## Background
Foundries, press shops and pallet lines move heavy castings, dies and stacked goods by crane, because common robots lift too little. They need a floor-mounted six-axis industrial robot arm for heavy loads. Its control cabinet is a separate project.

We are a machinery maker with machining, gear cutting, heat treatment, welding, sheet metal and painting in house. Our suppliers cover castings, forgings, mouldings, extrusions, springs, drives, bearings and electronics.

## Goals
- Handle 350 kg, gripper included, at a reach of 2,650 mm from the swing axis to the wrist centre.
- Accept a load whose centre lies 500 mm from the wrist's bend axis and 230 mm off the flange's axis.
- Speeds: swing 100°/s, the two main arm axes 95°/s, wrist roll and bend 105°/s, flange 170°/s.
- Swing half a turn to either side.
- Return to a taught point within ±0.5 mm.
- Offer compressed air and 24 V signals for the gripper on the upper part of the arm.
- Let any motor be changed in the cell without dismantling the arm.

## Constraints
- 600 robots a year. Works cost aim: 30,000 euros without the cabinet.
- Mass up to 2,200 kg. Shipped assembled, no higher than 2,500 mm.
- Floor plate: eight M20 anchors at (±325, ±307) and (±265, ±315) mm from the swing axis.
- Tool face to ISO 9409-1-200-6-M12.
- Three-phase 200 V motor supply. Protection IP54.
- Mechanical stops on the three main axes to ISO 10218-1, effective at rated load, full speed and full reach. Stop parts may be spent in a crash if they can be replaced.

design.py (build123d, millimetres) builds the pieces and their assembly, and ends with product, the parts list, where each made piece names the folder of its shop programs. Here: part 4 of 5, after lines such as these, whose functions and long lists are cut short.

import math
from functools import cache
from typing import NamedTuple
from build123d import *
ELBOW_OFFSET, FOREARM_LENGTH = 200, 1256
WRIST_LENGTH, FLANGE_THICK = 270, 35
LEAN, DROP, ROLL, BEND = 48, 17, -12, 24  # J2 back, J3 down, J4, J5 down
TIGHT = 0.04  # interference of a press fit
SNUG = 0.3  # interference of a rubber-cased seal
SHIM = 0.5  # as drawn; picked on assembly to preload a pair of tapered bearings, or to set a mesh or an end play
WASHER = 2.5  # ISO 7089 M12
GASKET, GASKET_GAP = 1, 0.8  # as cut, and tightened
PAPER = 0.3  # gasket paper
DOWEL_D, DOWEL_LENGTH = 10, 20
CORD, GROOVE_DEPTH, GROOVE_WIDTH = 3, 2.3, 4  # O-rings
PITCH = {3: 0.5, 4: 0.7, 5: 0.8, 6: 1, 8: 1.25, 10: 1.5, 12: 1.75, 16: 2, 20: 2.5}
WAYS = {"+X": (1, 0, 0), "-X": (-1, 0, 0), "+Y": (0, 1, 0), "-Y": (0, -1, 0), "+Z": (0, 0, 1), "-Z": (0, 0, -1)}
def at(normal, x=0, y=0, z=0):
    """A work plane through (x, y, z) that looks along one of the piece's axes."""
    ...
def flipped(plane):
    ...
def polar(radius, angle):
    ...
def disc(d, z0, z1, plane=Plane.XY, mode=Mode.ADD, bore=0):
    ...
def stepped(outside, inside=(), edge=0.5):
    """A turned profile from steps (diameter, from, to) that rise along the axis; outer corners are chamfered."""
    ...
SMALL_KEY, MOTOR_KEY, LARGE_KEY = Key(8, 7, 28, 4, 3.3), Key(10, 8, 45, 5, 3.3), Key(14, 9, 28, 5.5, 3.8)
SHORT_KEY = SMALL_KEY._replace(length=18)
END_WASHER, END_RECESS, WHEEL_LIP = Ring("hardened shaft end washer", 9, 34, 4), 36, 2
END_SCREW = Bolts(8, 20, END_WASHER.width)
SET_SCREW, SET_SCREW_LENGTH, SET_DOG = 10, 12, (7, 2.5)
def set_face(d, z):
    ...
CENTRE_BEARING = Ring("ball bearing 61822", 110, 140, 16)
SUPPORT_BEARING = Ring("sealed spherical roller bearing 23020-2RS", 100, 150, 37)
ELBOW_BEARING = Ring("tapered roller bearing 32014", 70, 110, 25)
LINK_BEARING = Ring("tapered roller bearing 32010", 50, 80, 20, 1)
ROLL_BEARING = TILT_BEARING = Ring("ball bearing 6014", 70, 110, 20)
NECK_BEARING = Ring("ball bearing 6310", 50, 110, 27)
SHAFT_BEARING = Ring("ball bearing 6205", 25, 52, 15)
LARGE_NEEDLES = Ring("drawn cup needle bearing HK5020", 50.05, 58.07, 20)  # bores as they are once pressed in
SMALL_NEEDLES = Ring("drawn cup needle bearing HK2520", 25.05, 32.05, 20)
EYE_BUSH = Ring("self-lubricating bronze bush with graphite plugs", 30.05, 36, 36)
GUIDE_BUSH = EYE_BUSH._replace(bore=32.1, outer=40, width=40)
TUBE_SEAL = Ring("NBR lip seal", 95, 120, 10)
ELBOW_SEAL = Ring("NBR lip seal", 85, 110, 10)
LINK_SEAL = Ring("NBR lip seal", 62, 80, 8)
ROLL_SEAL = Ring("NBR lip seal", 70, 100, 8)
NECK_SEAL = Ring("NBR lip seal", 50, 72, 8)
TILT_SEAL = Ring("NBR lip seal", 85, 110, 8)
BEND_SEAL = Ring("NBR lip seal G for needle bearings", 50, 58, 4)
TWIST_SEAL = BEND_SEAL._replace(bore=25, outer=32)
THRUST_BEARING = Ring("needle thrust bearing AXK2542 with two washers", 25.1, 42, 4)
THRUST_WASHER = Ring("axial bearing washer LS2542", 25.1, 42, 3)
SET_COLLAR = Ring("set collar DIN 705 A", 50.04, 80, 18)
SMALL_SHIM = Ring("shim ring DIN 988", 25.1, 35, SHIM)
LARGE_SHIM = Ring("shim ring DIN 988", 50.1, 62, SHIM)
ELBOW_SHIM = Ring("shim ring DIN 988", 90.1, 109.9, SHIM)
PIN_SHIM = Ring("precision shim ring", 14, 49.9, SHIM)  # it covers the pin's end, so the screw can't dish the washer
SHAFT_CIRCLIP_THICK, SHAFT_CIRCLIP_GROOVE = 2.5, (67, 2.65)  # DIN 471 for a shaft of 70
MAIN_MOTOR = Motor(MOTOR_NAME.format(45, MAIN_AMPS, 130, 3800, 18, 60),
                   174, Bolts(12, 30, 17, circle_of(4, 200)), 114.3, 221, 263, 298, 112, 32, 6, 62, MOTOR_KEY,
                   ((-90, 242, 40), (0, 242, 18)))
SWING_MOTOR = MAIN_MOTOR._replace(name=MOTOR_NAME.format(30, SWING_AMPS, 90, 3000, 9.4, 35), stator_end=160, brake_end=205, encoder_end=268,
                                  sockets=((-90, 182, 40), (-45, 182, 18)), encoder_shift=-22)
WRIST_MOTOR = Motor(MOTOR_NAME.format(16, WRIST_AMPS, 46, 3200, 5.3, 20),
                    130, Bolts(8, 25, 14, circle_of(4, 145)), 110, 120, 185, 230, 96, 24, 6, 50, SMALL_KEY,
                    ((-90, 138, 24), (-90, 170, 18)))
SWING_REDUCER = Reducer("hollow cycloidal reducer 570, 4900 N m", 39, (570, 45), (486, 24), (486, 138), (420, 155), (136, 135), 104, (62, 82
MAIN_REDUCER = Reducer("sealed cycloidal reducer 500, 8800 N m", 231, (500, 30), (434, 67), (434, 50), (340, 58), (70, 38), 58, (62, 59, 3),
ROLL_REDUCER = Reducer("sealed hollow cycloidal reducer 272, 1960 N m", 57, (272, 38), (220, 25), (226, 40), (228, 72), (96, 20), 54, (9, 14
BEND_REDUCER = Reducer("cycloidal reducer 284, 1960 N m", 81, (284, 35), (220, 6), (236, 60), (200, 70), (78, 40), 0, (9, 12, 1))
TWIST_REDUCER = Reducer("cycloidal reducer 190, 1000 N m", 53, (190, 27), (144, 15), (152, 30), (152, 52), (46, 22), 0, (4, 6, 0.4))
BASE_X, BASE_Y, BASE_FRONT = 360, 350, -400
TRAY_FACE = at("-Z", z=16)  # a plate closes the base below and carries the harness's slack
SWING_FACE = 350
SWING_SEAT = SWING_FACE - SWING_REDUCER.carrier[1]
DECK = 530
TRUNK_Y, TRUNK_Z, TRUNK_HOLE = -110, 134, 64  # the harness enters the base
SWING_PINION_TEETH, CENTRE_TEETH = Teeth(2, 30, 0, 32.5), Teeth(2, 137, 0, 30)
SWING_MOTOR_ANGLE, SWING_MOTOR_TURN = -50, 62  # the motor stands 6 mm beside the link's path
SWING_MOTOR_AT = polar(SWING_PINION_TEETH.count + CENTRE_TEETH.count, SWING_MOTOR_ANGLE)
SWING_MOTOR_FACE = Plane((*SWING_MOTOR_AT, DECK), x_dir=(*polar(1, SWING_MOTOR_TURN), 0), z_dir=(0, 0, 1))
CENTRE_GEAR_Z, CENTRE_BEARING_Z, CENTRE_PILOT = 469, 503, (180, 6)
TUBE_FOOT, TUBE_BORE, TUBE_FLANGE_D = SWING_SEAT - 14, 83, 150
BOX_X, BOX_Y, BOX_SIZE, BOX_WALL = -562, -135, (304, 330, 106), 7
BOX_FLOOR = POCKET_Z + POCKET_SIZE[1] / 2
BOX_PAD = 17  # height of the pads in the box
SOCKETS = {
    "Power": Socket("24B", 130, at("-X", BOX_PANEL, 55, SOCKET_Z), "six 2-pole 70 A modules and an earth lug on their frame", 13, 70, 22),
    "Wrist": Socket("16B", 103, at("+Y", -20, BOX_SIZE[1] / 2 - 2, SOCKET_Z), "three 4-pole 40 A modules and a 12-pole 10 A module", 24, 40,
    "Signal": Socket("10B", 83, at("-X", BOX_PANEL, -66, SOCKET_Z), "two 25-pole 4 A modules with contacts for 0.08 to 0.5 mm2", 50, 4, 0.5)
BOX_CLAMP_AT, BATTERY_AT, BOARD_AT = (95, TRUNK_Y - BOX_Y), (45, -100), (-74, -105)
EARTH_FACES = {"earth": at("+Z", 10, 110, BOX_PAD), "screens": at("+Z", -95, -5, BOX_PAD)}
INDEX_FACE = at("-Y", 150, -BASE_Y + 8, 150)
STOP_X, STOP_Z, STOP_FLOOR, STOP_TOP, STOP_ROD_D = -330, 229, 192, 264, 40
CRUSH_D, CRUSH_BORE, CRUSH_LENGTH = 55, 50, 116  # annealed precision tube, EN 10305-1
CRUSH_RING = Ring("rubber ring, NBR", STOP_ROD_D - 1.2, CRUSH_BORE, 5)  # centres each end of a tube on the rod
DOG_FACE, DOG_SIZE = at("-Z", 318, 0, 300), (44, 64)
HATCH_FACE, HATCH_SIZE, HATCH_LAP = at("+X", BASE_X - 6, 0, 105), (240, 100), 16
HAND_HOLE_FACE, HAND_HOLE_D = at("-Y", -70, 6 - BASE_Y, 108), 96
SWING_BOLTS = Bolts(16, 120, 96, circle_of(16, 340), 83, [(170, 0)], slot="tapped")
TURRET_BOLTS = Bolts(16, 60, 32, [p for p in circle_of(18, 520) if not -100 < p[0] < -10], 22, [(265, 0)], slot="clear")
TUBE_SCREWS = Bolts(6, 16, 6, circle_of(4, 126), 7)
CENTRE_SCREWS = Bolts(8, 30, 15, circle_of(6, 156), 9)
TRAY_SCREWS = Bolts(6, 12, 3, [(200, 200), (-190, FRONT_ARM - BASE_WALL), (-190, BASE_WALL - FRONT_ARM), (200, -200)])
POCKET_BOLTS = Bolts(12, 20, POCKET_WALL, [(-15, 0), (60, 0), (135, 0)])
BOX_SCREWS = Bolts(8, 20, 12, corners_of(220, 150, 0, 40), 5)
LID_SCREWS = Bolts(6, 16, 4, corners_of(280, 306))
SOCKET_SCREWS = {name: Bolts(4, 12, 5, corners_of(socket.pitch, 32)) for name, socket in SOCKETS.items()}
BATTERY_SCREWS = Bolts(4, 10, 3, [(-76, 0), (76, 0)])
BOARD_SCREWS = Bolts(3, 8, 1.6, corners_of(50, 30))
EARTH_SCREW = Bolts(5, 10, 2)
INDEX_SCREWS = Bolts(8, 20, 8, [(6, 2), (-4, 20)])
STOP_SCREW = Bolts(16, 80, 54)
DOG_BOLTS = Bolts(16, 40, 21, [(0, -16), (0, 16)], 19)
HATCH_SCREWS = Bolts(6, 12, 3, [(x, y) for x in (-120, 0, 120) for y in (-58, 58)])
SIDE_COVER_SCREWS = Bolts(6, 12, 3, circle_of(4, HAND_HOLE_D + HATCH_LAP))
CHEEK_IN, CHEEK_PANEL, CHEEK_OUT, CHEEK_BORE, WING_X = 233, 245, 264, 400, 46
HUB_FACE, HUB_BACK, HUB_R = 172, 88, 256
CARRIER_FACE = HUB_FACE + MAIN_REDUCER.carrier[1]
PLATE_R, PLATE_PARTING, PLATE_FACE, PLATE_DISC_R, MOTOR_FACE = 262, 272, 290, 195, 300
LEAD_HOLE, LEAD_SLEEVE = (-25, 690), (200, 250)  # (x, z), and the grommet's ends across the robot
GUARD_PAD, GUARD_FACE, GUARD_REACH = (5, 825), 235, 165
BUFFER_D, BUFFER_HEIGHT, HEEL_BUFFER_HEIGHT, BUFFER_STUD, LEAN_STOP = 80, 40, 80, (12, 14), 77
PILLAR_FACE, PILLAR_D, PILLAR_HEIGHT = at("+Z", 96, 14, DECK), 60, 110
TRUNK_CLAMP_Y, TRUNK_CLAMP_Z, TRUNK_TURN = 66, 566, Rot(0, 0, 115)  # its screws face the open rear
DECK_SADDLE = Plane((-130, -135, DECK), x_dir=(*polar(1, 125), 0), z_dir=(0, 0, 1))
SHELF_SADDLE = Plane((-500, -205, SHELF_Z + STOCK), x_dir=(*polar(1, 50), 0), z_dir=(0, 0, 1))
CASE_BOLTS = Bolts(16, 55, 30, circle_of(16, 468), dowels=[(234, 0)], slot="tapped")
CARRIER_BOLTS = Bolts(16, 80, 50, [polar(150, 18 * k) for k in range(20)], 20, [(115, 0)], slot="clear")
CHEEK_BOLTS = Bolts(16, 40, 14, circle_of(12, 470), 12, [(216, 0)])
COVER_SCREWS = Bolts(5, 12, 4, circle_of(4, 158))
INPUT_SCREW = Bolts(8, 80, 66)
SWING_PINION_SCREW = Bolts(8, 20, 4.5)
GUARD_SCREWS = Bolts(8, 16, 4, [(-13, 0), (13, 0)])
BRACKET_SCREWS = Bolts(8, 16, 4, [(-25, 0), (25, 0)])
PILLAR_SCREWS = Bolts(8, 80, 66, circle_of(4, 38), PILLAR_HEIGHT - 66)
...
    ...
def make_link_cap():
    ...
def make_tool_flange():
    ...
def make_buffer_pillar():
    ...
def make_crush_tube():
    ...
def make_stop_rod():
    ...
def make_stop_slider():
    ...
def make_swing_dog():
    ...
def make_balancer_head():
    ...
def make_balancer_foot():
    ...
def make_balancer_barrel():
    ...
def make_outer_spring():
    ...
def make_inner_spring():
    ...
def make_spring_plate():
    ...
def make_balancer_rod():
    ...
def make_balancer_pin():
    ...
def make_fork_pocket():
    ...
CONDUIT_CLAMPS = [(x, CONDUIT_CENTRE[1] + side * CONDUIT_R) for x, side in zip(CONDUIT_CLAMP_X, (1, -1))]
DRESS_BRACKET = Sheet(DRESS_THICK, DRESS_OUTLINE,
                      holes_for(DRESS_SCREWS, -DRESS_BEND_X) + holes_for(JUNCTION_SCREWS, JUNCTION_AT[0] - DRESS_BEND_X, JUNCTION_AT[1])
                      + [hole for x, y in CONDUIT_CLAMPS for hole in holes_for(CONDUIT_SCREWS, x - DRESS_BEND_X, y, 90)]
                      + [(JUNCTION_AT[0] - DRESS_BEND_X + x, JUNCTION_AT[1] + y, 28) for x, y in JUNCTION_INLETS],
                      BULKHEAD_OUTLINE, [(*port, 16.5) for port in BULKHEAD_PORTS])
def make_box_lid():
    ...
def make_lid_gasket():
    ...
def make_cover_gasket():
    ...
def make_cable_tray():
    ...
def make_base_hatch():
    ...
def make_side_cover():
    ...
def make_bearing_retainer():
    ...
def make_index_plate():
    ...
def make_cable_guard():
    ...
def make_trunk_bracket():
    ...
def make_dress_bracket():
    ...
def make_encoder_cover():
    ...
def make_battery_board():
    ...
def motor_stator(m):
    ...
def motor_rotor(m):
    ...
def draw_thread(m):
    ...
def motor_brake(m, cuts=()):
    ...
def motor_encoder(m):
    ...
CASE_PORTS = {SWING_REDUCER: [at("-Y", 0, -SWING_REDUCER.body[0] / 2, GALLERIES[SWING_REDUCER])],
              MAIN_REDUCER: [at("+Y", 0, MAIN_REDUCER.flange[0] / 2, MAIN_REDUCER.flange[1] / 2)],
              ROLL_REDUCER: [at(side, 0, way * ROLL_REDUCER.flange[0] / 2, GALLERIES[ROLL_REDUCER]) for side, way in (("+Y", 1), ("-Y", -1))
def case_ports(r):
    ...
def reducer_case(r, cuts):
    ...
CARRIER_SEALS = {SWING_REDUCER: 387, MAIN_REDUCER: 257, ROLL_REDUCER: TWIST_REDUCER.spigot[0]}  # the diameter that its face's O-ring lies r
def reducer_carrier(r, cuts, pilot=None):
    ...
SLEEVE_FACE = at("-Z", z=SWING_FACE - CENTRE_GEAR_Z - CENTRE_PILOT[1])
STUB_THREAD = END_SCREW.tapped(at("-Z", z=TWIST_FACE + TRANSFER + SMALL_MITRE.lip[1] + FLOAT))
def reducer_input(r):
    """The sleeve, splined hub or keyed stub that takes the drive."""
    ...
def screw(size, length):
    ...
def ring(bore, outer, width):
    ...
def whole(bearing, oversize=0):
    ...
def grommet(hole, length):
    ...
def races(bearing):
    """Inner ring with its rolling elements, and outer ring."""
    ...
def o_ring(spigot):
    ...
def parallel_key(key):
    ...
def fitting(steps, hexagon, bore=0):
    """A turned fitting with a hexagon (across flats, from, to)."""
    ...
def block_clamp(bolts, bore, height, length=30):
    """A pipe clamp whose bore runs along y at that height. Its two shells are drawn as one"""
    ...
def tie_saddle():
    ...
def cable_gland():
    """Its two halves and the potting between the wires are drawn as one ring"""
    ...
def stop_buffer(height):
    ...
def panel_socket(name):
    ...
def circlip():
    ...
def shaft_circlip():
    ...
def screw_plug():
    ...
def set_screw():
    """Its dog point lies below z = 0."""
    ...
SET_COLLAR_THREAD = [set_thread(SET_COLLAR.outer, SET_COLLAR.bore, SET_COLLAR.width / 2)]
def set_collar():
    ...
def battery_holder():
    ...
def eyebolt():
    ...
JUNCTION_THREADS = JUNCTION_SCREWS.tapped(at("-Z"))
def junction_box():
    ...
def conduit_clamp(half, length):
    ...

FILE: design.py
def conduit():
    """A half loop of corrugated conduit with its wear rings and end cuff."""
    (x, y), start = CONDUIT_CENTRE, JUNCTION_AT[0] + JUNCTION_SIZE[0] / 2
    top, bottom, root = at("+X", 0, y + CONDUIT_R), at("+X", 0, y - CONDUIT_R), CONDUIT_D - 6
    with BuildPart() as part:
        disc(root, start, x, top, bore=CONDUIT_BORE)
        disc(root, CONDUIT_END, x, bottom, bore=CONDUIT_BORE)
        with BuildSketch(top.offset(x)):
            Circle(root / 2)
            Circle(CONDUIT_BORE / 2, mode=Mode.SUBTRACT)
        revolve(axis=Axis((x, y, 0), (0, 0, -1)), revolution_arc=180)
        bands = [top.offset(u) for u in (start + 10, 280, 320, 360, 495)] + [bottom.offset(490)]
        bands += [Plane(Vector(x, y) + Vector(polar(CONDUIT_R, a)), z_dir=(*polar(1, a + 90), 0)) for a in range(-80, 81, 20)]
        for band in bands:
            disc(CONDUIT_D + 2, -7, 7, band, bore=root - 4)
        disc(CONDUIT_D, CONDUIT_END, CONDUIT_END + 85, bottom, bore=root - 4)
    return part.part


# ---------------------------------------------------------------- where the copies go
def on(frame, plane):
    return frame * plane.location


def spin(place, angle):
    return place * Rot(0, 0, angle)


def lift(place, z):
    return place * Pos(0, 0, z)


def meshing(direction, wheel, pinion, turned_by=0):
    """How far a pinion is turned to mesh with a wheel, from which it lies in that direction."""
    return direction + 180 + 180 / pinion + (direction - turned_by) * wheel / pinion


WORLD, OVER = Location(), Rot(180, 0, 0)
SWING = on(WORLD, at("-Z", z=SWING_FACE))
CHEEKS = [SHOULDER, SHOULDER * OVER]
MAIN_CASES = [lift(ARM, HUB_FACE), lift(CRANK * OVER, HUB_FACE)]
MAIN_CARRIERS = [lift(cheek, HUB_FACE) for cheek in CHEEKS]
ROLL_CASE, ROLL_CARRIER = on(FORE, at("-X", COLLAR_X)), on(WRIST, at("-X", ROLL_FACE))
BEND_CASE, BEND_CARRIER = on(WRIST, at("-Z", z=DRUM_FACE)), on(TILT, at("-Z", z=DRUM_FACE))
TWIST_CASE, FLANGE = on(TILT, at("-X", TWIST_FACE)), on(TILT, at("-X", -WRIST_LENGTH))
SIDE, GEAR_COVER = on(TILT, at("-Z", z=SIDE_FACE)), lift(TILT, CASE_RIM + PAPER)
LID = lift(BOX, BOX_SIZE[2] + GASKET_GAP)
SWING_STATOR = SWING_MOTOR_FACE.location
SWING_ROTOR = spin(Pos(*SWING_MOTOR_AT, DECK), meshing(SWING_MOTOR_ANGLE, CENTRE_TEETH.count, SWING_PINION_TEETH.count))
MAIN_MOTORS = [lift(CHEEKS[0], MOTOR_FACE), spin(lift(CHEEKS[1], MOTOR_FACE), 90)]
WRIST_MOTORS = [on(FORE, face) for face in WRIST_MOTOR_FACES]
WRIST_ROTORS = [spin(place, meshing(angle, WHEEL_COUNTS[axis], PINION_COUNTS[axis]))
                for place, (axis, (angle, _, _)) in zip(WRIST_MOTORS, WRIST_DRIVES.items())]
SHAFT_LINE = on(WRIST_CENTRE, at("+X"))
SMALL_HALF, LARGE_HALF = 180 / SMALL_MITRE.count, 180 / LARGE_MITRE.count
SECOND_TURN = meshing(180, TRANSFER_TEETH.count, TRANSFER_TEETH.count, SMALL_HALF + ROLL - BEND)
CROSS_SHAFTS = [spin(WRIST, SMALL_HALF + ROLL), spin(TILT * Pos(-TRANSFER, 0), SECOND_TURN)]
BEND_INPUT = spin(on(WRIST, at("-Z")), LARGE_HALF + ROLL)
TWIST_INPUT = spin(on(TILT, at("-X", -TRANSFER)), SMALL_HALF - SECOND_TURN)
SMALL_MITRES, LARGE_MITRES = [SHAFT_LINE, *CROSS_SHAFTS, TWIST_INPUT], [SHAFT_LINE, BEND_INPUT]
WHEEL_LINE = lift(SHAFT_LINE, FOREARM_LENGTH)
BEND_SHAFT_ENDS = [lift(SHAFT_LINE, SHAFTS["Bend"].z0), lift(SHAFT_LINE, SHAFTS["Bend"].z1) * OVER]
EARS = [ELBOW, ELBOW * OVER]
EYES = [place * side for place in (CRANK_PIN, TAIL_PIN) for side in (WORLD, OVER)]
CLEVISES = [BALANCER, lift(BALANCER, BALANCER_LENGTH) * OVER]
DRESS = FORE * Pos(DRESS_BEND_X, 0, DRESS_Z)
JUNCTION = FORE * Pos(*JUNCTION_AT, DRESS_Z + DRESS_THICK)
CONDUIT_CLAMP, CUFF_CLAMP = (spin(FORE * Pos(x, y, DRESS_Z + DRESS_THICK), 90) for x, y in CONDUIT_CLAMPS)
UNIONS = [on(DRESS, DRESS_BRACKET.flange_face) * Pos(*port) for port in BULKHEAD_PORTS]
GUARD = on(WORLD, at("+Y", GUARD_PAD[0], GUARD_FACE, GUARD_PAD[1]))
TRUNK_CLAMP = on(TRUNK_TURN, at("-Y", 0, TRUNK_CLAMP_Y, TRUNK_CLAMP_Z))
ARM_CLAMPS = [on(ARM, INNER_CLAMP), on(ARM, OUTER_CLAMP), on(FORE, ELBOW_CLAMP)]
SADDLES = [DECK_SADDLE.location, SHELF_SADDLE.location, on(POST, POST_SADDLES[0]), on(ARM, WALL_SADDLE), on(POST, POST_SADDLES[1])]
GLAND = on(WORLD, at("-X", BASE_FRONT + 14, TRUNK_Y, TRUNK_Z))
CLAMP_HEIGHT, BOX_CLAMP_HEIGHT, ARM_BUNDLE, TRUNK_BUNDLE = 21, TRUNK_Z - BOX_FLOOR - BOX_PAD, 22, 34
STOP = Pos(STOP_X, 0, STOP_Z)
CRUSH_TUBES = [face.offset(-CRUSH_LENGTH).location for face in STOP_FACES]
BUFFERS = [*[face.location for face in LIP_FACES], *[on(ARM, face) for face in ARM_BUFFERS], PILLAR_FACE.offset(PILLAR_HEIGHT).location]
PIVOT_NIPPLES = [*[on(ear, CAP_PORT) for ear in EARS], *[on(LINK, port) for port in EYE_PORTS]]
NIPPLES, OUTLETS = zip(
    (SWING_NIPPLE.location, on(SWING, CASE_PORTS[SWING_REDUCER][0])),
    *[(cheek * Pos(*PLATE_PORT, MOTOR_FACE), on(case, CASE_PORTS[MAIN_REDUCER][0])) for cheek, case in zip(CHEEKS, MAIN_CASES)],
    [GEAR_COVER * Pos(*port, COVER_THICK) for port in COVER_PORTS], [on(FORE, at("+X", GEARBOX_BACK, *port)) for port in GEARBOX_PORTS],
    [on(ROLL_CASE, port) for port in CASE_PORTS[ROLL_REDUCER]])  # an outlet stays open while its room is filled and run warm
WRIST_PLUGS = [[on(frame, port.plane) for port in ports] for frame, ports in ((WRIST, BARREL_PORTS), (TILT, TILT_PORTS))]
PLUGS = [*OUTLETS, *WRIST_PLUGS[0], *WRIST_PLUGS[1], on(TILT, KEY_PORT.plane)]
LEAD_SLEEVES = [at(side, LEAD_HOLE[0], way * LEAD_SLEEVE[0], LEAD_HOLE[1]).location for side, way in (("-Y", -1), ("+Y", 1))]
# Each O-ring: the diameter that its groove lies round, and its places
O_RINGS = {
    "Swing O-ring": (SWING_REDUCER.spigot[0], [SWING]),
    "Base O-ring": (CARRIER_SEALS[SWING_REDUCER], [Pos(0, 0, SWING_SEAT)]),
    "Tube O-ring": (TUBE_SEAL.bore - 2, [Pos(0, 0, TUBE_FOOT)]),
    "Carrier O-ring": (CARRIER_SEALS[MAIN_REDUCER], [lift(cheek, CARRIER_FACE) * OVER for cheek in CHEEKS]),
    "Swing motor O-ring": (SWING_MOTOR.spigot, [SWING_STATOR]),
    "Main motor O-ring": (MAIN_MOTOR.spigot, MAIN_MOTORS),
    "Wrist motor O-ring": (WRIST_MOTOR.spigot, WRIST_MOTORS),
    "Root O-ring": (ROOT_SPIGOT[0] - 2, [on(FORE, at("+X"))]),
    "Wrist O-ring": (ROLL_REDUCER.spigot[0], [ROLL_CASE, BEND_CASE]),
    "Twist O-ring": (TWIST_REDUCER.spigot[0], [TWIST_CASE]),
    "Neck O-ring": (CARRIER_SEALS[ROLL_REDUCER], [on(WRIST, at("+X", NECK_FACE))]),
}
MOTOR_KEYS = [on(rotor, MOTOR_KEY.floor(MAIN_MOTOR.shaft_d, MAIN_MOTOR.key_z)) for rotor in (SWING_ROTOR, *MAIN_MOTORS)]
LARGE_KEYS = [*[on(SHAFT_LINE, seat.plane) for axis in ("Roll", "Bend") for seat in SHAFTS[axis].keyseats],
              on(BEND_INPUT, LARGE_KEY.floor(LARGE_MITRE.bore, LARGE_MITRE.key_z))]
SMALL_KEYS = [*[on(rotor, SMALL_KEY.floor(WRIST_MOTOR.shaft_d, WRIST_MOTOR.key_z)) for rotor in WRIST_ROTORS],
              *[on(mitre, SMALL_KEY.floor(SMALL_MITRE.bore, SMALL_MITRE.key_z)) for mitre in SMALL_MITRES]]
SHORT_KEYS = [on(place, SHAFTS[axis].keyseats[1].plane) for place, axis in zip(SMALL_MITRES, ("Twist", "Cross", "Cross"))]
KEYS = {"Motor": (MOTOR_KEY, MOTOR_KEYS), "Large": (LARGE_KEY, LARGE_KEYS), "Small": (SMALL_KEY, SMALL_KEYS), "Short": (SHORT_KEY, SHORT_KEYS)}
SET_SCREWS = [*[on(SHAFT_LINE, set_face(SHAFTS[axis].d, z)) for axis in ("Bend", "Roll") for z in SHAFTS[axis].dimples],
              on(BEND_INPUT, set_face(LARGE_MITRE.bore, LARGE_MITRE.set_screw_z))]
SHAFT_ENDS = [*[lift(mitre, SMALL_MITRE.dish) * OVER for mitre in SMALL_MITRES], lift(WHEEL_LINE, TWIST_END + WHEEL_LIP),
              *[lift(shaft, TRANSFER_RECESS) for shaft in CROSS_SHAFTS]]

# Each bolted joint: its screws, and the joint faces that they go through
JOINTS = {
    "Swing bolt": (SWING_BOLTS, [Pos(0, 0, SWING_SEAT)]),
    "Turret bolt": (TURRET_BOLTS, [Pos(0, 0, SWING_FACE)]),
    "Tube screw": (TUBE_SCREWS, [Pos(0, 0, TUBE_FOOT)]),
    "Centre gear screw": (CENTRE_SCREWS, [Pos(0, 0, CENTRE_GEAR_Z + CENTRE_PILOT[1])]),
    "Tray screw": (TRAY_SCREWS, [TRAY_FACE.location]),
    "Hatch screw": (HATCH_SCREWS, [HATCH_FACE.location]),
    "Side cover screw": (SIDE_COVER_SCREWS, [HAND_HOLE_FACE.location]),
    "Pocket bolt": (POCKET_BOLTS, [POCKET_FACE.location]),
    "Box screw": (BOX_SCREWS, [BOX]),
    "Lid screw": (LID_SCREWS, [LID]),
    **{f"{name} socket screw": (SOCKET_SCREWS[name], [on(BOX, face)]) for name, face in SOCKET_FACES.items()},
    "Box clamp screw": (BOX_CLAMP_SCREWS, [on(BOX, BOX_CLAMP)]),
    "Holder screw": (BATTERY_SCREWS, [BOX * Pos(*BATTERY_AT, BOX_PAD)]),
    "Board screw": (BOARD_SCREWS, [BOX * Pos(*BOARD_AT, BOX_PAD)]),
    "Earth screw": (EARTH_SCREW, [on(BOX, face) for face in EARTH_FACES.values()]),
    "Index screw": (INDEX_SCREWS, [INDEX_FACE.location]),
    "Stop screw": (STOP_SCREW, [face.location for face in STOP_FACES]),

    "Dog bolt": (DOG_BOLTS, [DOG_FACE.location]),
    "Saddle screw": (SADDLE_SCREW, SADDLES),
    "Guard screw": (GUARD_SCREWS, [GUARD]),
    "Bracket screw": (BRACKET_SCREWS, [BRACKET_FACE.location]),
    "Pillar screw": (PILLAR_SCREWS, [PILLAR_FACE.location]),
    "Trunk clamp screw": (TRUNK_CLAMP_SCREWS, [TRUNK_CLAMP]),
    "Swing motor screw": (SWING_MOTOR.bolts, [SWING_STATOR]),
    "Main motor screw": (MAIN_MOTOR.bolts, MAIN_MOTORS),
    "Swing pinion screw": (SWING_PINION_SCREW, [lift(SWING_ROTOR, -SWING_MOTOR.shaft_end) * OVER]),
    "Input pinion screw": (INPUT_SCREW, [lift(rotor, -MAIN_MOTOR.shaft_end) * OVER for rotor in MAIN_MOTORS]),
    "Cover screw": (COVER_SCREWS, [lift(motor, MAIN_MOTOR.brake_end) for motor in MAIN_MOTORS]),
    "Case bolt": (CASE_BOLTS, MAIN_CASES),
    "Carrier bolt": (CARRIER_BOLTS, [lift(cheek, CARRIER_FACE) for cheek in CHEEKS]),
    "Cheek bolt": (CHEEK_BOLTS, [lift(cheek, CHEEK_OUT) for cheek in CHEEKS]),
    "Post bolt": (POST_BOLTS, [SHELF_FACE.location]),
    "Anchor screw": (ANCHOR_SCREWS, [ANCHOR]),
    "Barrel screw": (BARREL_SCREWS, [lift(BALANCER, BARREL_START) * OVER, lift(BALANCER, BARREL_END)]),
    "Clevis screw": (CLEVIS_SCREW, [lift(BALANCER, CLEVIS_BASE) * OVER, lift(BALANCER, ROD_END), lift(BALANCER, ROD_START + 6) * OVER]),
    "Arm clamp screw": (CLAMP_SCREWS, ARM_CLAMPS),
    "Elbow cap screw": (ELBOW_CAP_SCREWS, [lift(ear, EAR_OUT) for ear in EARS]),
    "Link cap screw": (LINK_CAP_SCREWS, [lift(LINK, EYE_HALF)]),
    "Pin screw": (PIN_SCREW, [lift(CRANK_PIN, EYE_RINGS), lift(TAIL_PIN * OVER, TAIL_END)]),
    "Crank pin screw": (CRANK_PIN_SCREWS, [on(CRANK, CRANK_PIN_FACE)]),
    "Root bolt": (ROOT_BOLTS, [on(FORE, at("-X"))]),
    "Retainer screw": (RETAINER_SCREWS, [on(FORE, ROOT_SEAT.plane)]),
    "Collar bolt": (COLLAR_BOLTS, [ROLL_CASE]),
    "Wrist motor screw": (WRIST_MOTOR.bolts, WRIST_MOTORS),
    **{f"{axis} pinion screw": (pinion_screw(axis), [lift(rotor, -WRIST_MOTOR.shaft_end) * OVER]) for axis, rotor in zip(WRIST_DRIVES, WRIST_ROTORS)},
    "Shaft end screw": (END_SCREW, SHAFT_ENDS),
    "Neck bolt": (NECK_BOLTS, [on(WRIST, at("-X", NECK_FACE))]),
    "Drum bolt": (DRUM_BOLTS, [BEND_CASE]),
    "Side plate bolt": (SIDE_BOLTS, [SIDE]),
    "Lug bolt": (LUG_BOLTS, [SIDE]),
    "Gear cover screw": (GEAR_COVER_SCREWS, [GEAR_COVER]),
    "Twist bolt": (TWIST_BOLTS, [TWIST_CASE]),
    "Flange bolt": (FLANGE_BOLTS, [FLANGE]),
    "Dress screw": (DRESS_SCREWS, [lift(FORE, DRESS_Z)]),
    "Junction screw": (JUNCTION_SCREWS, [JUNCTION * OVER]),
    "Conduit screw": (CONDUIT_SCREWS, [CONDUIT_CLAMP, CUFF_CLAMP]),
}
DOWELS = [(name, k, face * Pos(*point, -DOWEL_LENGTH / 2)) for name, (bolts, faces) in JOINTS.items()
          for k, face in enumerate(faces) for point in bolts.dowels]
TRUNK_NUTS = [TRUNK_CLAMP * Pos(*point, -BRACKET_SCREWS.grip) * OVER for point in TRUNK_CLAMP_SCREWS.points]
CONDUIT_NUTS = [clamp * Pos(*point, -DRESS_THICK) * OVER for clamp in (CONDUIT_CLAMP, CUFF_CLAMP) for point in CONDUIT_SCREWS.points]

# The holes that the reducers and the brakes come with
UNIT_HOLES = {
    "Swing reducer case": TURRET_BOLTS.tapped(at("-Z")) + case_ports(SWING_REDUCER),
    "Swing reducer carrier": SWING_BOLTS.clear(flipped(SWING_REDUCER.output)),
    "Swing reducer input": CENTRE_SCREWS.tapped(SLEEVE_FACE),
    "Main reducer case": CASE_BOLTS.clear(Plane.XY) + case_ports(MAIN_REDUCER),
    "Main reducer carrier": CARRIER_BOLTS.tapped(MAIN_REDUCER.output),
    "Roll reducer case": COLLAR_BOLTS.clear(Plane.XY) + case_ports(ROLL_REDUCER),
    "Roll reducer carrier": NECK_BOLTS.tapped(ROLL_REDUCER.output),
    "Bend reducer case": DRUM_BOLTS.clear(Plane.XY),
    "Bend reducer carrier": SIDE_BOLTS.tapped(BEND_REDUCER.output),
    "Twist reducer case": TWIST_BOLTS.clear(Plane.XY),
    "Twist reducer carrier": FLANGE_BOLTS.tapped(TWIST_REDUCER.output),
    "Twist reducer input": STUB_THREAD,
    "Main motor brake": COVER_SCREWS.tapped(at("+Z", z=MAIN_MOTOR.brake_end)),
}


def screws(name):
    bolts, faces = JOINTS[name]
    return [face * Pos(*point, bolts.grip + bolts.washer) * screw(bolts.size, bolts.length) for face in faces for point in bolts.points]


def copies(piece, places):
    return [place * piece for place in places]


def o_rings(name):
    spigot, places = O_RINGS[name]
    return copies(o_ring(spigot), places)


if __name__ == "__main__":
    centre_races, support_races, elbow_races, link_races = map(races, (CENTRE_BEARING, SUPPORT_BEARING, ELBOW_BEARING, LINK_BEARING))
    roll_races, neck_races, tilt_races, shaft_races = map(races, (ROLL_BEARING, NECK_BEARING, TILT_BEARING, SHAFT_BEARING))
    elbow_seats = [lift(ear, ELBOW_BEARING_Z) for ear in EARS]
    link_seats = [lift(eye, EYE_SHOULDER) for eye in EYES]
    roll_seat = on(FORE, at("+X", ROLL_BEARING_X))
    neck_seats = [lift(SHAFT_LINE, NECK_BEARINGS + k * NECK_BEARING.width) for k in range(2)]
    shaft_seats = [lift(shaft, CROSS_BEARINGS + k * SHAFT_BEARING.width) for shaft in CROSS_SHAFTS for k in range(2)]
    needle_seats = [lift(mouth, depth) for mouth in BEND_SHAFT_ENDS for depth in NEEDLE_DEPTHS]
    shim_seats = [*[lift(place, SMALL_MITRE.mount) for place in SMALL_MITRES], lift(WHEEL_LINE, THRUST_X + THRUST_BEARING.width)]
    large_shim_seats = [*[lift(place, LARGE_MITRE.mount) for place in LARGE_MITRES], lift(SHAFT_LINE, SET_COLLAR_Z - SHIM)]
    washer_seats = [on(FORE, at("-X")) * Pos(*point, ROOT_BOLTS.grip) for point in ROOT_BOLTS.points]
    crush_seats = [lift(tube, z) for tube in CRUSH_TUBES for z in (0, CRUSH_LENGTH - CRUSH_RING.width)]
    pinion_seat = lift(SWING_ROTOR, -SWING_MOTOR.shoulder - SWING_PINION_LENGTH)

    assembly = Compound(children=[
        WORLD * make_base(),  # Base-1
        TRAY_FACE.location * make_cable_tray(),  # Cable tray-1
        HATCH_FACE.location * make_base_hatch(),  # Base hatch-1
        HAND_HOLE_FACE.location * make_side_cover(),  # Side cover-1
        WORLD * make_fork_pocket(),  # Fork pocket-1
        BOX * make_connector_box(),  # Connector box-1
        lift(BOX, BOX_SIZE[2]) * make_lid_gasket(),  # Lid gasket-1
        LID * make_box_lid(),  # Box lid-1
        on(BOX, SOCKET_FACES["Power"]) * panel_socket("Power"),  # Power socket-1
        on(BOX, SOCKET_FACES["Wrist"]) * panel_socket("Wrist"),  # Wrist socket-1
        on(BOX, SOCKET_FACES["Signal"]) * panel_socket("Signal"),  # Signal socket-1
        on(BOX, INLET_FACE) * fitting([(16, -22, 0), (18, 0, 28)], (22, 0, 8), 6),  # Air inlet-1
        BOX * Pos(*BATTERY_AT, BOX_PAD) * battery_holder(),  # Battery holder-1
        BOX * Pos(*BOARD_AT, BOX_PAD) * make_battery_board(),  # Battery board-1
        GLAND * cable_gland(),  # Cable gland-1
        *copies(ring(5.3, 10, 1), JOINTS["Earth screw"][1]),  # Earth lock washer
        INDEX_FACE.location * make_index_plate(),  # Index plate-1
        WORLD * make_tube_flange(),  # Tube flange-1
        WORLD * make_cable_tube(),  # Cable tube-1
        *copies(grommet(TUBE_BORE, 24), [Pos(0, 0, TUBE_FOOT - 4), Pos(0, 0, TUBE_TOP - 22)]),  # Tube liner
        SWING * reducer_carrier(SWING_REDUCER, UNIT_HOLES["Swing reducer carrier"]),  # Swing reducer carrier-1
        SWING * reducer_case(SWING_REDUCER, UNIT_HOLES["Swing reducer case"]),  # Swing reducer case-1
        SWING * reducer_input(SWING_REDUCER),  # Swing reducer input-1
        Pos(0, 0, CENTRE_GEAR_Z) * make_centre_gear(),  # Centre gear-1
        Pos(0, 0, CENTRE_BEARING_Z) * centre_races[0],  # Centre bearing inner-1
        Pos(0, 0, CENTRE_BEARING_Z) * centre_races[1],  # Centre bearing outer-1
        WORLD * make_turret(),  # Turret-1
        *copies(grommet(TRUNK_HOLE, LEAD_SLEEVE[1] - LEAD_SLEEVE[0]), LEAD_SLEEVES),  # Lead sleeve
        Pos(0, 0, DECK - TUBE_SEAL.width) * whole(TUBE_SEAL, SNUG),  # Tube seal-1
        spin(TRUNK_TURN * Pos(0, TRUNK_CLAMP_Y + 10, DECK), 90) * make_trunk_bracket(),  # Trunk bracket-1
        spin(GUARD * Pos(GUARD_REACH, 0), 180) * make_cable_guard(),  # Cable guard-1
        PILLAR_FACE.location * make_buffer_pillar(),  # Buffer pillar-1
        *copies(stop_buffer(BUFFER_HEIGHT), BUFFERS),  # Stop buffer
        HEEL_FACE.location * stop_buffer(HEEL_BUFFER_HEIGHT),  # Heel buffer-1
        DOG_FACE.location * make_swing_dog(),  # Swing dog-1
        STOP * make_stop_slider(),  # Stop slider-1
        on(STOP, at("+Y")) * make_stop_rod(),  # Stop rod-1
        *copies(make_crush_tube(), CRUSH_TUBES),  # Crush tube
        *copies(whole(CRUSH_RING, SNUG), crush_seats),  # Centring ring
        SWING_STATOR * motor_stator(SWING_MOTOR),  # Swing motor stator-1
        SWING_ROTOR * motor_rotor(SWING_MOTOR),  # Swing motor rotor-1
        SWING_STATOR * motor_brake(SWING_MOTOR),  # Swing motor brake-1
        SWING_STATOR * motor_encoder(SWING_MOTOR),  # Swing motor encoder-1
        *copies(motor_stator(MAIN_MOTOR), MAIN_MOTORS),  # Main motor stator
        *copies(motor_rotor(MAIN_MOTOR), MAIN_MOTORS),  # Main motor rotor
        *copies(motor_brake(MAIN_MOTOR, UNIT_HOLES["Main motor brake"]), MAIN_MOTORS),  # Main motor brake
        *copies(motor_encoder(MAIN_MOTOR), MAIN_MOTORS),  # Main motor encoder
        *copies(make_encoder_cover(), JOINTS["Cover screw"][1]),  # Encoder cover
        pinion_seat * make_swing_pinion(),  # Swing pinion-1
        pinion_seat * OVER * ring(9, 40, 4),  # Pinion washer-1
        *copies(make_input_pinion(), MAIN_MOTORS),  # Input pinion
        *copies(make_shoulder_plate(), CHEEKS),  # Shoulder plate
        *copies(reducer_carrier(MAIN_REDUCER, UNIT_HOLES["Main reducer carrier"]), MAIN_CARRIERS),  # Main reducer carrier
        *copies(reducer_case(MAIN_REDUCER, UNIT_HOLES["Main reducer case"]), MAIN_CASES),  # Main reducer case
        *copies(reducer_input(MAIN_REDUCER), [lift(rotor, HUB_FACE - MOTOR_FACE) for rotor in MAIN_MOTORS]),  # Main reducer input
        ARM * make_lower_arm(),  # Lower arm-1
        CRANK * make_crank(),  # Crank-1
        lift(SHOULDER, SUPPORT_Z) * support_races[0],  # Support bearing inner-1
        lift(SHOULDER, SUPPORT_Z) * support_races[1],  # Support bearing outer-1
        POST * make_balancer_post(),  # Balancer post-1
        ANCHOR * make_balancer_anchor(),  # Balancer anchor-1
        *copies(whole(EYE_BUSH, TIGHT), [on(clevis, at("+X", -EYE_BUSH.width / 2)) for clevis in CLEVISES]),  # Eye bush
        *copies(make_balancer_pin(), [on(clevis, at("+X")) for clevis in CLEVISES]),  # Balancer pin
        *copies(make_clevis(), CLEVISES),  # Clevis
        BALANCER * make_balancer_head(),  # Balancer head-1
        BALANCER * make_balancer_barrel(),  # Balancer barrel-1
        BALANCER * make_balancer_foot(),  # Balancer foot-1
        lift(BALANCER, BARREL_END + BARREL_SCREWS.grip - GUIDE_BUSH.width) * whole(GUIDE_BUSH, TIGHT),  # Guide bush-1
        lift(BALANCER, ROD_START) * make_outer_spring(),  # Outer spring-1
        lift(BALANCER, ROD_START) * make_inner_spring(),  # Inner spring-1
        BALANCER * make_spring_plate(),  # Spring plate-1
        BALANCER * make_balancer_rod(),  # Balancer rod-1
        LINK * make_link(),  # Link-1
        CRANK_PIN * make_crank_pin(),  # Crank pin-1
        TAIL_PIN * make_tail_pin(),  # Tail pin-1
        TAIL_PIN * make_tail_sleeve(),  # Tail sleeve-1
        *copies(make_pin_washer(), JOINTS["Pin screw"][1]),  # Pin washer
        *copies(whole(PIN_SHIM), [lift(washer, -SHIM) for washer in JOINTS["Pin screw"][1]]),  # Pin shim
        *copies(link_races[0], link_seats),  # Link bearing inner
        *copies(link_races[1], link_seats),  # Link bearing outer
        *copies(whole(LINK_SEAL, SNUG), [lift(eye, EYE_RINGS + 1) for eye in EYES[1:]]),  # Link seal
        LINK * make_link_cap(),  # Link cap-1
        FORE * make_elbow_housing(),  # Elbow housing-1
        ELBOW * make_elbow_pin(),  # Elbow pin-1
        *copies(make_elbow_spacer(), EARS),  # Elbow spacer
        *copies(whole(ELBOW_SEAL, SNUG), [lift(ear, EAR_IN + 1) for ear in EARS]),  # Elbow seal
        *copies(elbow_races[0], elbow_seats),  # Elbow bearing inner
        *copies(elbow_races[1], elbow_seats),  # Elbow bearing outer
        *copies(whole(ELBOW_SHIM), [lift(ear, ELBOW_PIN_END) for ear in EARS]),  # Elbow shim
        *copies(make_elbow_cap(), EARS),  # Elbow cap
        on(FORE, EYEBOLT_FACE) * eyebolt(),  # Eyebolt-1
        *copies(motor_stator(WRIST_MOTOR), WRIST_MOTORS),  # Wrist motor stator
        *copies(motor_rotor(WRIST_MOTOR), WRIST_ROTORS),  # Wrist motor rotor
        *copies(motor_brake(WRIST_MOTOR), WRIST_MOTORS),  # Wrist motor brake
        *copies(motor_encoder(WRIST_MOTOR), WRIST_MOTORS),  # Wrist motor encoder
        WRIST_ROTORS[0] * make_roll_pinion(),  # Roll pinion-1
        WRIST_ROTORS[1] * make_bend_pinion(),  # Bend pinion-1
        WRIST_ROTORS[2] * make_twist_pinion(),  # Twist pinion-1
        WHEEL_LINE * make_roll_wheel(),  # Roll wheel-1
        WHEEL_LINE * make_bend_wheel(),  # Bend wheel-1
        WHEEL_LINE * make_twist_wheel(),  # Twist wheel-1
        SHAFT_LINE * make_roll_shaft(),  # Roll shaft-1
        SHAFT_LINE * make_bend_shaft(),  # Bend shaft-1
        SHAFT_LINE * make_twist_shaft(),  # Twist shaft-1
        lift(WHEEL_LINE, BEND_NEEDLES_X) * whole(LARGE_NEEDLES),  # Large needle bearing-1
        *copies(whole(SMALL_NEEDLES), needle_seats),  # Small needle bearing
        *copies(whole(THRUST_BEARING), [lift(BEND_SHAFT_ENDS[0], -THRUST_BEARING.width), lift(WHEEL_LINE, THRUST_X)]),  # Thrust bearing
        lift(WHEEL_LINE, BEND_END + WHEEL_LIP) * whole(THRUST_WASHER),  # Thrust washer-1
        lift(SHAFT_LINE, SET_COLLAR_Z) * set_collar(),  # Set collar-1
        *copies(set_screw(), SET_SCREWS),  # Set screw
        *copies(whole(END_WASHER), SHAFT_ENDS),  # Shaft end washer
        *copies(whole(TWIST_SEAL, SNUG), [lift(mouth, NEEDLE_SEAT - TWIST_SEAL.width) for mouth in BEND_SHAFT_ENDS]),  # Twist seal
        lift(WHEEL_LINE, ROLL_END) * whole(BEND_SEAL, SNUG),  # Bend seal-1
        lift(roll_seat, -SHAFT_CIRCLIP_THICK - 1 - ROLL_SEAL.width) * whole(ROLL_SEAL, SNUG),  # Roll seal-1
        lift(SHAFT_LINE, NECK_FACE) * whole(NECK_SEAL, SNUG),  # Neck seal-1
        lift(TILT, CASE_UNDER) * whole(TILT_SEAL, SNUG),  # Tilt seal-1
        *copies(whole(SMALL_SHIM), shim_seats),  # Small shim
        *copies(whole(LARGE_SHIM), large_shim_seats),  # Large shim
        *copies(ring(13, 24, WASHER), washer_seats),  # Root washer
        on(FORE, ROOT_SEAT.plane) * make_bearing_retainer(),  # Bearing retainer-1
        lift(roll_seat, -SHAFT_CIRCLIP_THICK) * shaft_circlip(),  # Shaft circlip-1
        roll_seat * roll_races[0],  # Roll bearing inner-1
        roll_seat * roll_races[1],  # Roll bearing outer-1
        FORE * make_forearm(),  # Forearm-1
        ROLL_CASE * reducer_case(ROLL_REDUCER, UNIT_HOLES["Roll reducer case"]),  # Roll reducer case-1
        ROLL_CARRIER * reducer_carrier(ROLL_REDUCER, UNIT_HOLES["Roll reducer carrier"]),  # Roll reducer carrier-1
        ROLL_CASE * reducer_input(ROLL_REDUCER),  # Roll reducer input-1
        WRIST * make_wrist_body(),  # Wrist body-1
        *copies(neck_races[0], neck_seats),  # Neck bearing inner
        *copies(neck_races[1], neck_seats),  # Neck bearing outer
        SHAFT_LINE * make_neck_sleeve(),  # Neck sleeve-1
        *copies(make_large_mitre(), LARGE_MITRES),  # Large mitre
        BEND_CASE * reducer_case(BEND_REDUCER, UNIT_HOLES["Bend reducer case"]),  # Bend reducer case-1
        BEND_CARRIER * reducer_carrier(BEND_REDUCER, UNIT_HOLES["Bend reducer carrier"], PILOT),  # Bend reducer carrier-1
        lift(BEND_INPUT, -DRUM_FACE) * reducer_input(BEND_REDUCER),  # Bend reducer input-1
        SIDE * make_side_plate(),  # Side plate-1
        TILT * make_tilt_housing(),  # Tilt housing-1
        lift(WRIST, TILT_BEARING_Z) * tilt_races[0],  # Tilt bearing inner-1
        lift(WRIST, TILT_BEARING_Z) * tilt_races[1],  # Tilt bearing outer-1
        *copies(make_small_mitre(), SMALL_MITRES),  # Small mitre
        *copies(make_cross_shaft(), CROSS_SHAFTS),  # Cross shaft
        *copies(make_transfer_gear(), CROSS_SHAFTS),  # Transfer gear
        *copies(shaft_races[0], shaft_seats),  # Shaft bearing inner
        *copies(shaft_races[1], shaft_seats),  # Shaft bearing outer
        *copies(circlip(), [lift(shaft, CROSS_COLLAR[1]) for shaft in CROSS_SHAFTS]),  # Circlip
        lift(TILT, CASE_RIM) * make_cover_gasket(),  # Cover gasket-1
        GEAR_COVER * make_gear_cover(),  # Gear cover-1
        TWIST_CASE * reducer_case(TWIST_REDUCER, UNIT_HOLES["Twist reducer case"]),  # Twist reducer case-1
        TWIST_CASE * reducer_carrier(TWIST_REDUCER, UNIT_HOLES["Twist reducer carrier"]),  # Twist reducer carrier-1

        lift(TWIST_INPUT, -TWIST_FACE - TRANSFER) * reducer_input(TWIST_REDUCER),  # Twist reducer input-1
        FLANGE * make_tool_flange(),  # Tool flange-1
        DRESS * make_dress_bracket(),  # Dress bracket-1
        JUNCTION * junction_box(),  # Junction box-1
        lift(FORE, CONDUIT_Z) * conduit(),  # Conduit-1
        CONDUIT_CLAMP * conduit_clamp(Keep.BOTTOM, 80),  # Conduit saddle-1
        CONDUIT_CLAMP * conduit_clamp(Keep.TOP, 80),  # Conduit clamp-1
        CUFF_CLAMP * conduit_clamp(Keep.BOTTOM, 30),  # Cuff saddle-1
        CUFF_CLAMP * conduit_clamp(Keep.TOP, 30),  # Cuff clamp-1
        *copies(fitting([(16, -22, 0), (18, 0, 40)], (22, 0, 10), 6), UNIONS),  # Bulkhead union
        *copies(fitting([(20, 0, 6)], (22, 0, 6), 16), [lift(union, -DRESS_THICK) * OVER for union in UNIONS]),  # Union nut
        on(BOX, BOX_CLAMP) * block_clamp(BOX_CLAMP_SCREWS, TRUNK_BUNDLE, BOX_CLAMP_HEIGHT),  # Box clamp-1
        TRUNK_CLAMP * block_clamp(TRUNK_CLAMP_SCREWS, TRUNK_BUNDLE, TRUNK_CLAMP_Y),  # Trunk clamp-1
        *copies(block_clamp(CLAMP_SCREWS, ARM_BUNDLE, CLAMP_HEIGHT), ARM_CLAMPS),  # Arm clamp
        *copies(tie_saddle(), SADDLES),  # Tie saddle
        *copies(fitting([(9, 0, 7)], (10, 0, 5.2), 6), TRUNK_NUTS),  # Trunk nut
        *copies(fitting([(12, 0, 9.2)], (13, 0, 6.8), 8), CONDUIT_NUTS),  # Conduit nut
        *copies(screw_plug(), PLUGS),  # Grease plug
        *copies(fitting([(10, -8, 0), (5, 0, 11), (6.5, 11, 15)], (13, 0, 5)), NIPPLES),  # Grease nipple
        *copies(fitting([(6, -6, 0)], (8, 0, 3)), PIVOT_NIPPLES),  # Pivot nipple
        *copies(parallel_key(MOTOR_KEY), MOTOR_KEYS),  # Motor key
        *copies(parallel_key(LARGE_KEY), LARGE_KEYS),  # Large key
        *copies(parallel_key(SMALL_KEY), SMALL_KEYS),  # Small key
        *copies(parallel_key(SHORT_KEY), SHORT_KEYS),  # Short key
        *copies(turned_piece(stepped([(DOWEL_D + TIGHT / 4, 0, DOWEL_LENGTH)])), [place for _, _, place in DOWELS]),  # Dowel
        *o_rings("Swing O-ring"),  # Swing O-ring
        *o_rings("Base O-ring"),  # Base O-ring
        *o_rings("Tube O-ring"),  # Tube O-ring
        *o_rings("Carrier O-ring"),  # Carrier O-ring
        *o_rings("Swing motor O-ring"),  # Swing motor O-ring
        *o_rings("Main motor O-ring"),  # Main motor O-ring
        *o_rings("Wrist motor O-ring"),  # Wrist motor O-ring
        *o_rings("Root O-ring"),  # Root O-ring
        *o_rings("Wrist O-ring"),  # Wrist O-ring
        *o_rings("Twist O-ring"),  # Twist O-ring
        *o_rings("Neck O-ring"),  # Neck O-ring
        *screws("Swing bolt"),  # Swing bolt
        *screws("Turret bolt"),  # Turret bolt
        *screws("Tube screw"),  # Tube screw
        *screws("Centre gear screw"),  # Centre gear screw
        *screws("Tray screw"),  # Tray screw
        *screws("Hatch screw"),  # Hatch screw
        *screws("Side cover screw"),  # Side cover screw
        *screws("Pocket bolt"),  # Pocket bolt
        *screws("Box screw"),  # Box screw
        *screws("Lid screw"),  # Lid screw
        *screws("Power socket screw"),  # Power socket screw
        *screws("Wrist socket screw"),  # Wrist socket screw
        *screws("Signal socket screw"),  # Signal socket screw
        *screws("Box clamp screw"),  # Box clamp screw
        *screws("Holder screw"),  # Holder screw
        *screws("Board screw"),  # Board screw
        *screws("Earth screw"),  # Earth screw
        *screws("Index screw"),  # Index screw
        *screws("Stop screw"),  # Stop screw
        *screws("Dog bolt"),  # Dog bolt
        *screws("Saddle screw"),  # Saddle screw
        *screws("Guard screw"),  # Guard screw
        *screws("Bracket screw"),  # Bracket screw
        *screws("Pillar screw"),  # Pillar screw
        *screws("Trunk clamp screw"),  # Trunk clamp screw
        *screws("Swing motor screw"),  # Swing motor screw
        *screws("Main motor screw"),  # Main motor screw
        *screws("Swing pinion screw"),  # Swing pinion screw
        *screws("Input pinion screw"),  # Input pinion screw
        *screws("Cover screw"),  # Cover screw
        *screws("Case bolt"),  # Case bolt
        *screws("Carrier bolt"),  # Carrier bolt
        *screws("Cheek bolt"),  # Cheek bolt
        *screws("Post bolt"),  # Post bolt
        *screws("Anchor screw"),  # Anchor screw
        *screws("Barrel screw"),  # Barrel screw
        *screws("Clevis screw"),  # Clevis screw
        *screws("Arm clamp screw"),  # Arm clamp screw
        *screws("Elbow cap screw"),  # Elbow cap screw
        *screws("Link cap screw"),  # Link cap screw
        *screws("Pin screw"),  # Pin screw
        *screws("Crank pin screw"),  # Crank pin screw
        *screws("Root bolt"),  # Root bolt
        *screws("Retainer screw"),  # Retainer screw
        *screws("Collar bolt"),  # Collar bolt
        *screws("Wrist motor screw"),  # Wrist motor screw
        *screws("Shaft end screw"),  # Shaft end screw
        *screws("Neck bolt"),  # Neck bolt
        *screws("Drum bolt"),  # Drum bolt
        *screws("Side plate bolt"),  # Side plate bolt
        *screws("Lug bolt"),  # Lug bolt
        *screws("Gear cover screw"),  # Gear cover screw
        *screws("Twist bolt"),  # Twist bolt
        *screws("Flange bolt"),  # Flange bolt
        *screws("Dress screw"),  # Dress screw
        *screws("Junction screw"),  # Junction screw
        *screws("Conduit screw"),  # Conduit screw
        *screws("Roll pinion screw"),  # Roll pinion screw
        *screws("Bend pinion screw"),  # Bend pinion screw
        *screws("Twist pinion screw"),  # Twist pinion screw
    ])

    # ------------------------------------------------------------ the product
    def each(name, *numbers):
        return [f"{name}-{n}" for n in numbers]

    def one(*names):
        return [f"{name}-1" for name in names]

    def clamps(*numbers):
        return each("Arm clamp", *numbers) + bolted("Arm clamp screw", *numbers)

    def bolted(name, *faces):
        """The screws of a joint, at the numbered faces or at all."""
        bolts, places = JOINTS[name]
        count = len(bolts.points)
        return [f"{name}-{(k - 1) * count + n + 1}" for k in faces or range(1, len(places) + 1) for n in range(count)]

    def dowels(name, *faces):
        return [f"Dowel-{n + 1}" for n, (joint, k, _) in enumerate(DOWELS) if joint == name and (not faces or k + 1 in faces)]

    def fixings(*joints):
        """Screws and dowels of joints, each given by its name or as (name, face, ...)."""
        joints = [(joint,) if isinstance(joint, str) else joint for joint in joints]
        return [copy for joint in joints for copy in bolted(*joint) + dowels(*joint)]

    def motor(kind, n, parts=("stator", "brake", "encoder")):
        return [f"{kind} motor {part}-{n}" for part in parts]

    def reducer(kind, n=1):
        return [f"{kind} reducer {part}-{n}" for part in ("case", "carrier", "input")]

    def bearing(kind, n=1):
        return [f"{kind} bearing {part}-{n}" for part in ("inner", "outer")]

    def shaft_ends(*numbers):
        return each("Shaft end washer", *numbers) + each("Shaft end screw", *numbers)

    def point(frame, x=0, y=0, z=0):
        return [round(v, 3) for v in (frame * Pos(x, y, z)).position]

    def way(frame, x=0, y=0, z=0):
        return [round(v, 6) for v in (frame * Pos(x, y, z)).position - frame.position]

    def put(names, frame=None, travel=0, axis="+Z"):
        step = {"put": [names] if isinstance(names, str) else names}
        return step if frame is None else {**step, "from": way(frame, *WAYS[axis]), "travel": travel}

    def fasten(name, k=1, reach=5):
        bolts, faces = JOINTS[name]
        return put(bolted(name, k), faces[k - 1], bolts.length + bolts.sunk + reach)

    def fasten_singly(name, reach=5):
        return [{**fasten(name, reach=reach), "put": [copy]} for copy in bolted(name)]

    def pin(name, k=1, axis="+Z"):
        return put(dowels(name, k), JOINTS[name][1][k - 1], 15, axis)

    def key_in(size, n):
        return put(f"{size} key-{n}", KEYS[size][1][n - 1], 7)

    def wheel_key(size, n):
        """A wrist wheel's key goes in along its shaft, under the rim of the piece before it."""
        key, seats = KEYS[size]
        return {"put": [f"{size} key-{n}"], "path": [way(seats[n - 1], z=key.in_shaft + 1), way(SHAFT_LINE, z=150)]}

    def group(name, steps, *place):
        return [{"group": name, "steps": steps}, put("@" + name, *place)]

    def threads_of(cuts):
        return [{"male": False, "d": h.d, "pitch": PITCH[h.d], "from": point(h.plane.location, *p), "to": point(h.plane.location, *p, -h.depth)}
                for h in cuts if h.kind == "tap" for p in h.points]

    def thread(male, d, z0, z1):
        return [{"male": male, "d": d, "pitch": PITCH[d], "from": [0, 0, z0], "to": [0, 0, z1]}]

    def bought(name, finish, grams, material="steel", **more):
        return {"bought": name, "finish": finish, "material": material, "grams": round(grams, 1), **more}

    def bought_ring(r, share=1.0, finish="steel", material="steel", density=6):
        grams = math.pi / 4 * (r.outer ** 2 - r.bore ** 2) * r.width * density / 1000
        return bought(f"{r.name}, {round(r.bore)} x {round(r.outer)} x {r.width}", finish, share * grams, material)

    YELLOW, GREY, BLACK, RED = "#dcc21a paint", "#2b2d2f paint", "blackened steel", "#b3171f plastic"
    # The iron is EN-GJS-500-7, the elbow housing's EN-GJS-700-2, and the foundry ages the aluminium to T6, which no step here can name
    MADE = {
        ("ductile iron", GREY): ["Base"],
        ("ductile iron", YELLOW): ["Turret", "Shoulder plate", "Lower arm", "Crank", "Link", "Elbow housing", "Wrist body", "Side plate",
                                   "Balancer post", "Balancer anchor", "Clevis"],
        ("aluminium A356", YELLOW): ["Forearm", "Tilt housing", "Gear cover"],
        ("aluminium A356", GREY): ["Connector box"],
        ("case-hardening steel 16MnCr5", "steel"): ["Centre gear", "Swing pinion", "Input pinion", "Transfer gear", "Large mitre", "Small mitre",
                                                    *[f"{axis} {gear}" for axis in WRIST_DRIVES for gear in ("pinion", "wheel")]],
        ("steel C45", "steel"): [f"{axis} shaft" for axis in SHAFTS],
        ("alloy steel 42CrMo4", "steel"): ["Elbow pin", "Crank pin", "Balancer pin", "Stop rod"],
        ("alloy steel 42CrMo4", "chrome"): ["Balancer rod"],
        ("alloy steel 42CrMo4", YELLOW): ["Tail pin"],
        ("alloy steel 42CrMo4", BLACK): ["Tool flange", "Swing dog", "Stop slider"],
        ("steel C45", BLACK): ["Elbow spacer", "Elbow cap", "Tail sleeve", "Pin washer", "Link cap", "Spring plate", "Buffer pillar"],
        ("structural steel S355", BLACK): ["Cable tube", "Tube flange", "Neck sleeve"],
        ("rubber NBR", "black rubber"): ["Lid gasket"],
        ("card", "#3b3a3c plastic"): ["Cover gasket"],
        ("mild steel S235", BLACK): ["Bearing retainer", "Crush tube"],
        ("structural steel S355", YELLOW): ["Balancer head", "Balancer barrel", "Balancer foot"],
        ("spring steel", BLACK): [f"{name} spring" for name in SPRINGS],
        ("mild steel S235", GREY): ["Fork pocket", "Box lid", "Cable tray", "Base hatch", "Side cover"],
        ("mild steel S235", YELLOW): ["Index plate", "Cable guard", "Trunk bracket", "Dress bracket"],
        ("ABS", RED): ["Encoder cover"],
        ("FR4", "green plastic"): ["Battery board"],
    }
    pieces = {name: {"folder": name.lower().replace(" ", "_"), "material": material, "finish": finish}
              for (material, finish), names in MADE.items() for name in names}
    # The screws are class 12.9, tightened to half their torque or less in aluminium, and go in with threadlocker, which no join names
    pieces |= {name: {"bought": f"ISO4762 M{bolts.size}x{bolts.length}", "finish": BLACK} for name, (bolts, _) in JOINTS.items()}
    for kind, m, kilograms in (("Swing", SWING_MOTOR, (16, 8.5, 6, 0.6)), ("Main", MAIN_MOTOR, (21, 11.5, 6, 0.6)),
                               ("Wrist", WRIST_MOTOR, (7, 3.5, 3, 0.4))):
        for part, finish, kg in zip(("stator", "rotor", "brake", "encoder"), ("black paint", "steel", "black paint", RED), kilograms):
            pieces[f"{kind} motor {part}"] = bought(m.name, finish, 1000 * kg)
        pieces[f"{kind} motor rotor"]["threads"] = threads_of([draw_thread(m)])
    for kind, r in (("Swing", SWING_REDUCER), ("Main", MAIN_REDUCER), ("Roll", ROLL_REDUCER), ("Bend", BEND_REDUCER), ("Twist", TWIST_REDUCER)):
        for part, kg in zip(("case", "carrier", "input"), r.kilograms):
            pieces[f"{kind} reducer {part}"] = bought(f"{r.name}, ratio {r.ratio}",
                                                      "steel" if part == "input" else YELLOW if kind == "Bend" else BLACK, 1000 * kg)
    for name, cuts in UNIT_HOLES.items():
        pieces[name]["threads"] = threads_of(cuts)
    for kind, b in (("Centre", CENTRE_BEARING), ("Support", SUPPORT_BEARING), ("Elbow", ELBOW_BEARING), ("Link", LINK_BEARING),
                    ("Roll", ROLL_BEARING), ("Neck", NECK_BEARING), ("Tilt", TILT_BEARING), ("Shaft", SHAFT_BEARING)):
        pieces |= {f"{kind} bearing {part}": bought_ring(b, 0.5) for part in ("inner", "outer")}
    for kind, seal in (("Tube", TUBE_SEAL), ("Elbow", ELBOW_SEAL), ("Link", LINK_SEAL), ("Roll", ROLL_SEAL), ("Bend", BEND_SEAL),
                       ("Twist", TWIST_SEAL), ("Neck", NECK_SEAL), ("Tilt", TILT_SEAL)):
        pieces[f"{kind} seal"] = bought_ring(seal, 1, "black rubber", "rubber NBR", 1.8)
    for name, socket in SOCKETS.items():
        pieces[f"{name} socket"] = bought(f"heavy-duty panel socket {socket.size} with {socket.modules}", "grey paint", 2.8 * socket.pitch, "aluminium A380")
    for kind, finish, grams in (("Conduit", "#dcc21a plastic", 220), ("Cuff", "#3b3a3c plastic", 75)):
        for part, shell in (("saddle", "lower"), ("clamp", "upper")):
            pieces[f"{kind} {part}"] = bought(f"{shell} shell of a conduit clamp NW56", finish, grams, "PP")
    for size, ((width, height, length, *_), _) in KEYS.items():
        pieces[f"{size} key"] = bought(f"parallel key DIN 6885 A {width} x {height} x {length}", "steel", width * height * length / 140)
    for name, (spigot, _) in O_RINGS.items():
        pieces[name] = bought(f"O-ring {spigot + 3:.0f} x {CORD}, NBR", "black rubber", spigot / 36, "rubber NBR")
    pieces |= {
        "Large needle bearing": bought_ring(LARGE_NEEDLES), "Small needle bearing": bought_ring(SMALL_NEEDLES),
        "Eye bush": bought_ring(EYE_BUSH, 1, "bronze", "phosphor bronze", 8.8),
        "Guide bush": bought_ring(GUIDE_BUSH, 1, "bronze", "phosphor bronze", 8.8),
        "Dowel": {"bought": f"ISO2338 {DOWEL_D}x{DOWEL_LENGTH}"}, "Trunk nut": {"bought": "ISO7040 M6"}, "Conduit nut": {"bought": "ISO7040 M8"},
        "Thrust bearing": bought_ring(THRUST_BEARING), "Thrust washer": bought_ring(THRUST_WASHER, density=7.85),
        "Shaft end washer": bought_ring(END_WASHER, density=7.85),
        "Set collar": bought_ring(SET_COLLAR, density=7.85) | {"threads": threads_of(SET_COLLAR_THREAD)},
        "Set screw": bought(f"set screw with dog point ISO 4028 M{SET_SCREW} x {SET_SCREW_LENGTH}", BLACK, 5,
                            threads=thread(True, SET_SCREW, SET_SCREW_LENGTH - SET_DOG[1], 0.2)),
        "Elbow shim": bought_ring(ELBOW_SHIM, density=7.85), "Pin shim": bought_ring(PIN_SHIM, density=7.85),
        "Small shim": bought_ring(SMALL_SHIM, density=7.85), "Large shim": bought_ring(LARGE_SHIM, density=7.85),
        "Root washer": {"bought": "ISO7089 M12", "finish": BLACK},  # hardened, 300 HV
        "Circlip": bought("circlip DIN 472 52 x 2", BLACK, 9.5, "spring steel", flexible=True),
        "Shaft circlip": bought("circlip DIN 471 70 x 2.5", BLACK, 22, "spring steel", flexible=True),
        "Pinion washer": bought("shaft end washer 40 x 9 x 4", "steel", 38),
        "Grease nipple": bought("cone grease nipple M10 x 1.5", "zinc steel", 9, threads=thread(True, 10, 0, -8)),
        "Pivot nipple": bought("flush grease nipple DIN 3405 A M6", BLACK, 2, threads=thread(True, 6, 0, -6)),
        "Grease plug": bought("hexagon socket screw plug M10 x 1.5", "zinc steel", 4, threads=thread(True, 10, 0, -8)),
        "Eyebolt": bought("eyebolt DIN 580 M16", BLACK, 280, threads=thread(True, 16, 0, -EYEBOLT_SHANK)),
        **{name: bought(f"urethane stop buffer {BUFFER_D} x {height} with M{BUFFER_STUD[0]} stud", "black rubber", 120 + 6 * height,
                        threads=thread(True, BUFFER_STUD[0], 0, -BUFFER_STUD[1]))
           for name, height in (("Stop buffer", BUFFER_HEIGHT), ("Heel buffer", HEEL_BUFFER_HEIGHT))},
        "Centring ring": bought_ring(CRUSH_RING, 1, "black rubber", "rubber NBR", 1.2),
        "Air inlet": bought("push-in air coupling M16 for 8 mm hose", "nickel", 60, threads=thread(True, 16, 0, -22)),
        "Bulkhead union": bought("self-sealing push-in bulkhead union M16 for 10 mm hose", "nickel", 70, threads=thread(True, 16, 0, -22)),
        "Union nut": bought("locknut M16 of a bulkhead union", "nickel", 10, threads=thread(False, 16, 0, 6)),
        "Battery holder": bought("battery holder with four D cells, 6 V", "black plastic", 620, "PP"),
        "Earth lock washer": bought("serrated lock washer DIN 6798 A 5.3 for the earth lug", "zinc steel", 0.4),
        "Tube liner": bought("rubber grommet sleeve 83 x 75 x 24", "black rubber", 30, "rubber NBR"),
        "Cable gland": bought(f"split rubber cable gland {TRUNK_HOLE} x {TRUNK_BUNDLE} x 32, potted round the wires", "black rubber", 95, "rubber NBR"),
        "Lead sleeve": bought("rubber grommet sleeve 64 x 56 x 50", "black rubber", 48, "rubber NBR"),
        "Junction box": bought("steel terminal box 156 x 112 x 90 with air manifold and two tool sockets",
                               YELLOW, 2200, threads=threads_of(JUNCTION_THREADS)),
        "Conduit": bought("corrugated conduit NW56 with wear rings and end cuff", "#3b3a3c plastic", 900, "PA6"),
        "Box clamp": bought(f"cable clamp DIN 3015 for {TRUNK_BUNDLE} mm", "black plastic", 90, "PP"),
        "Trunk clamp": bought(f"cable clamp DIN 3015 for {TRUNK_BUNDLE} mm on a spacer", "black plastic", 150, "PP"),
        "Arm clamp": bought(f"cable clamp DIN 3015 with a rubber insert for {ARM_BUNDLE} mm", "black plastic", 60, "PP"),
        "Tie saddle": bought("screw-on cable tie mount for M6", "black plastic", 6, "PA6"),
    }

    root_washers = each("Root washer", *range(1, len(ROOT_BOLTS.points) + 1))
    bodies = {
        "base": ["Base-1"],
        "swing input": one("Swing reducer input", "Centre gear", "Centre bearing inner") + fixings("Centre gear screw"),
        "swing rotor": one("Swing motor rotor", "Swing pinion", "Pinion washer", "Motor key") + fixings("Swing pinion screw"),
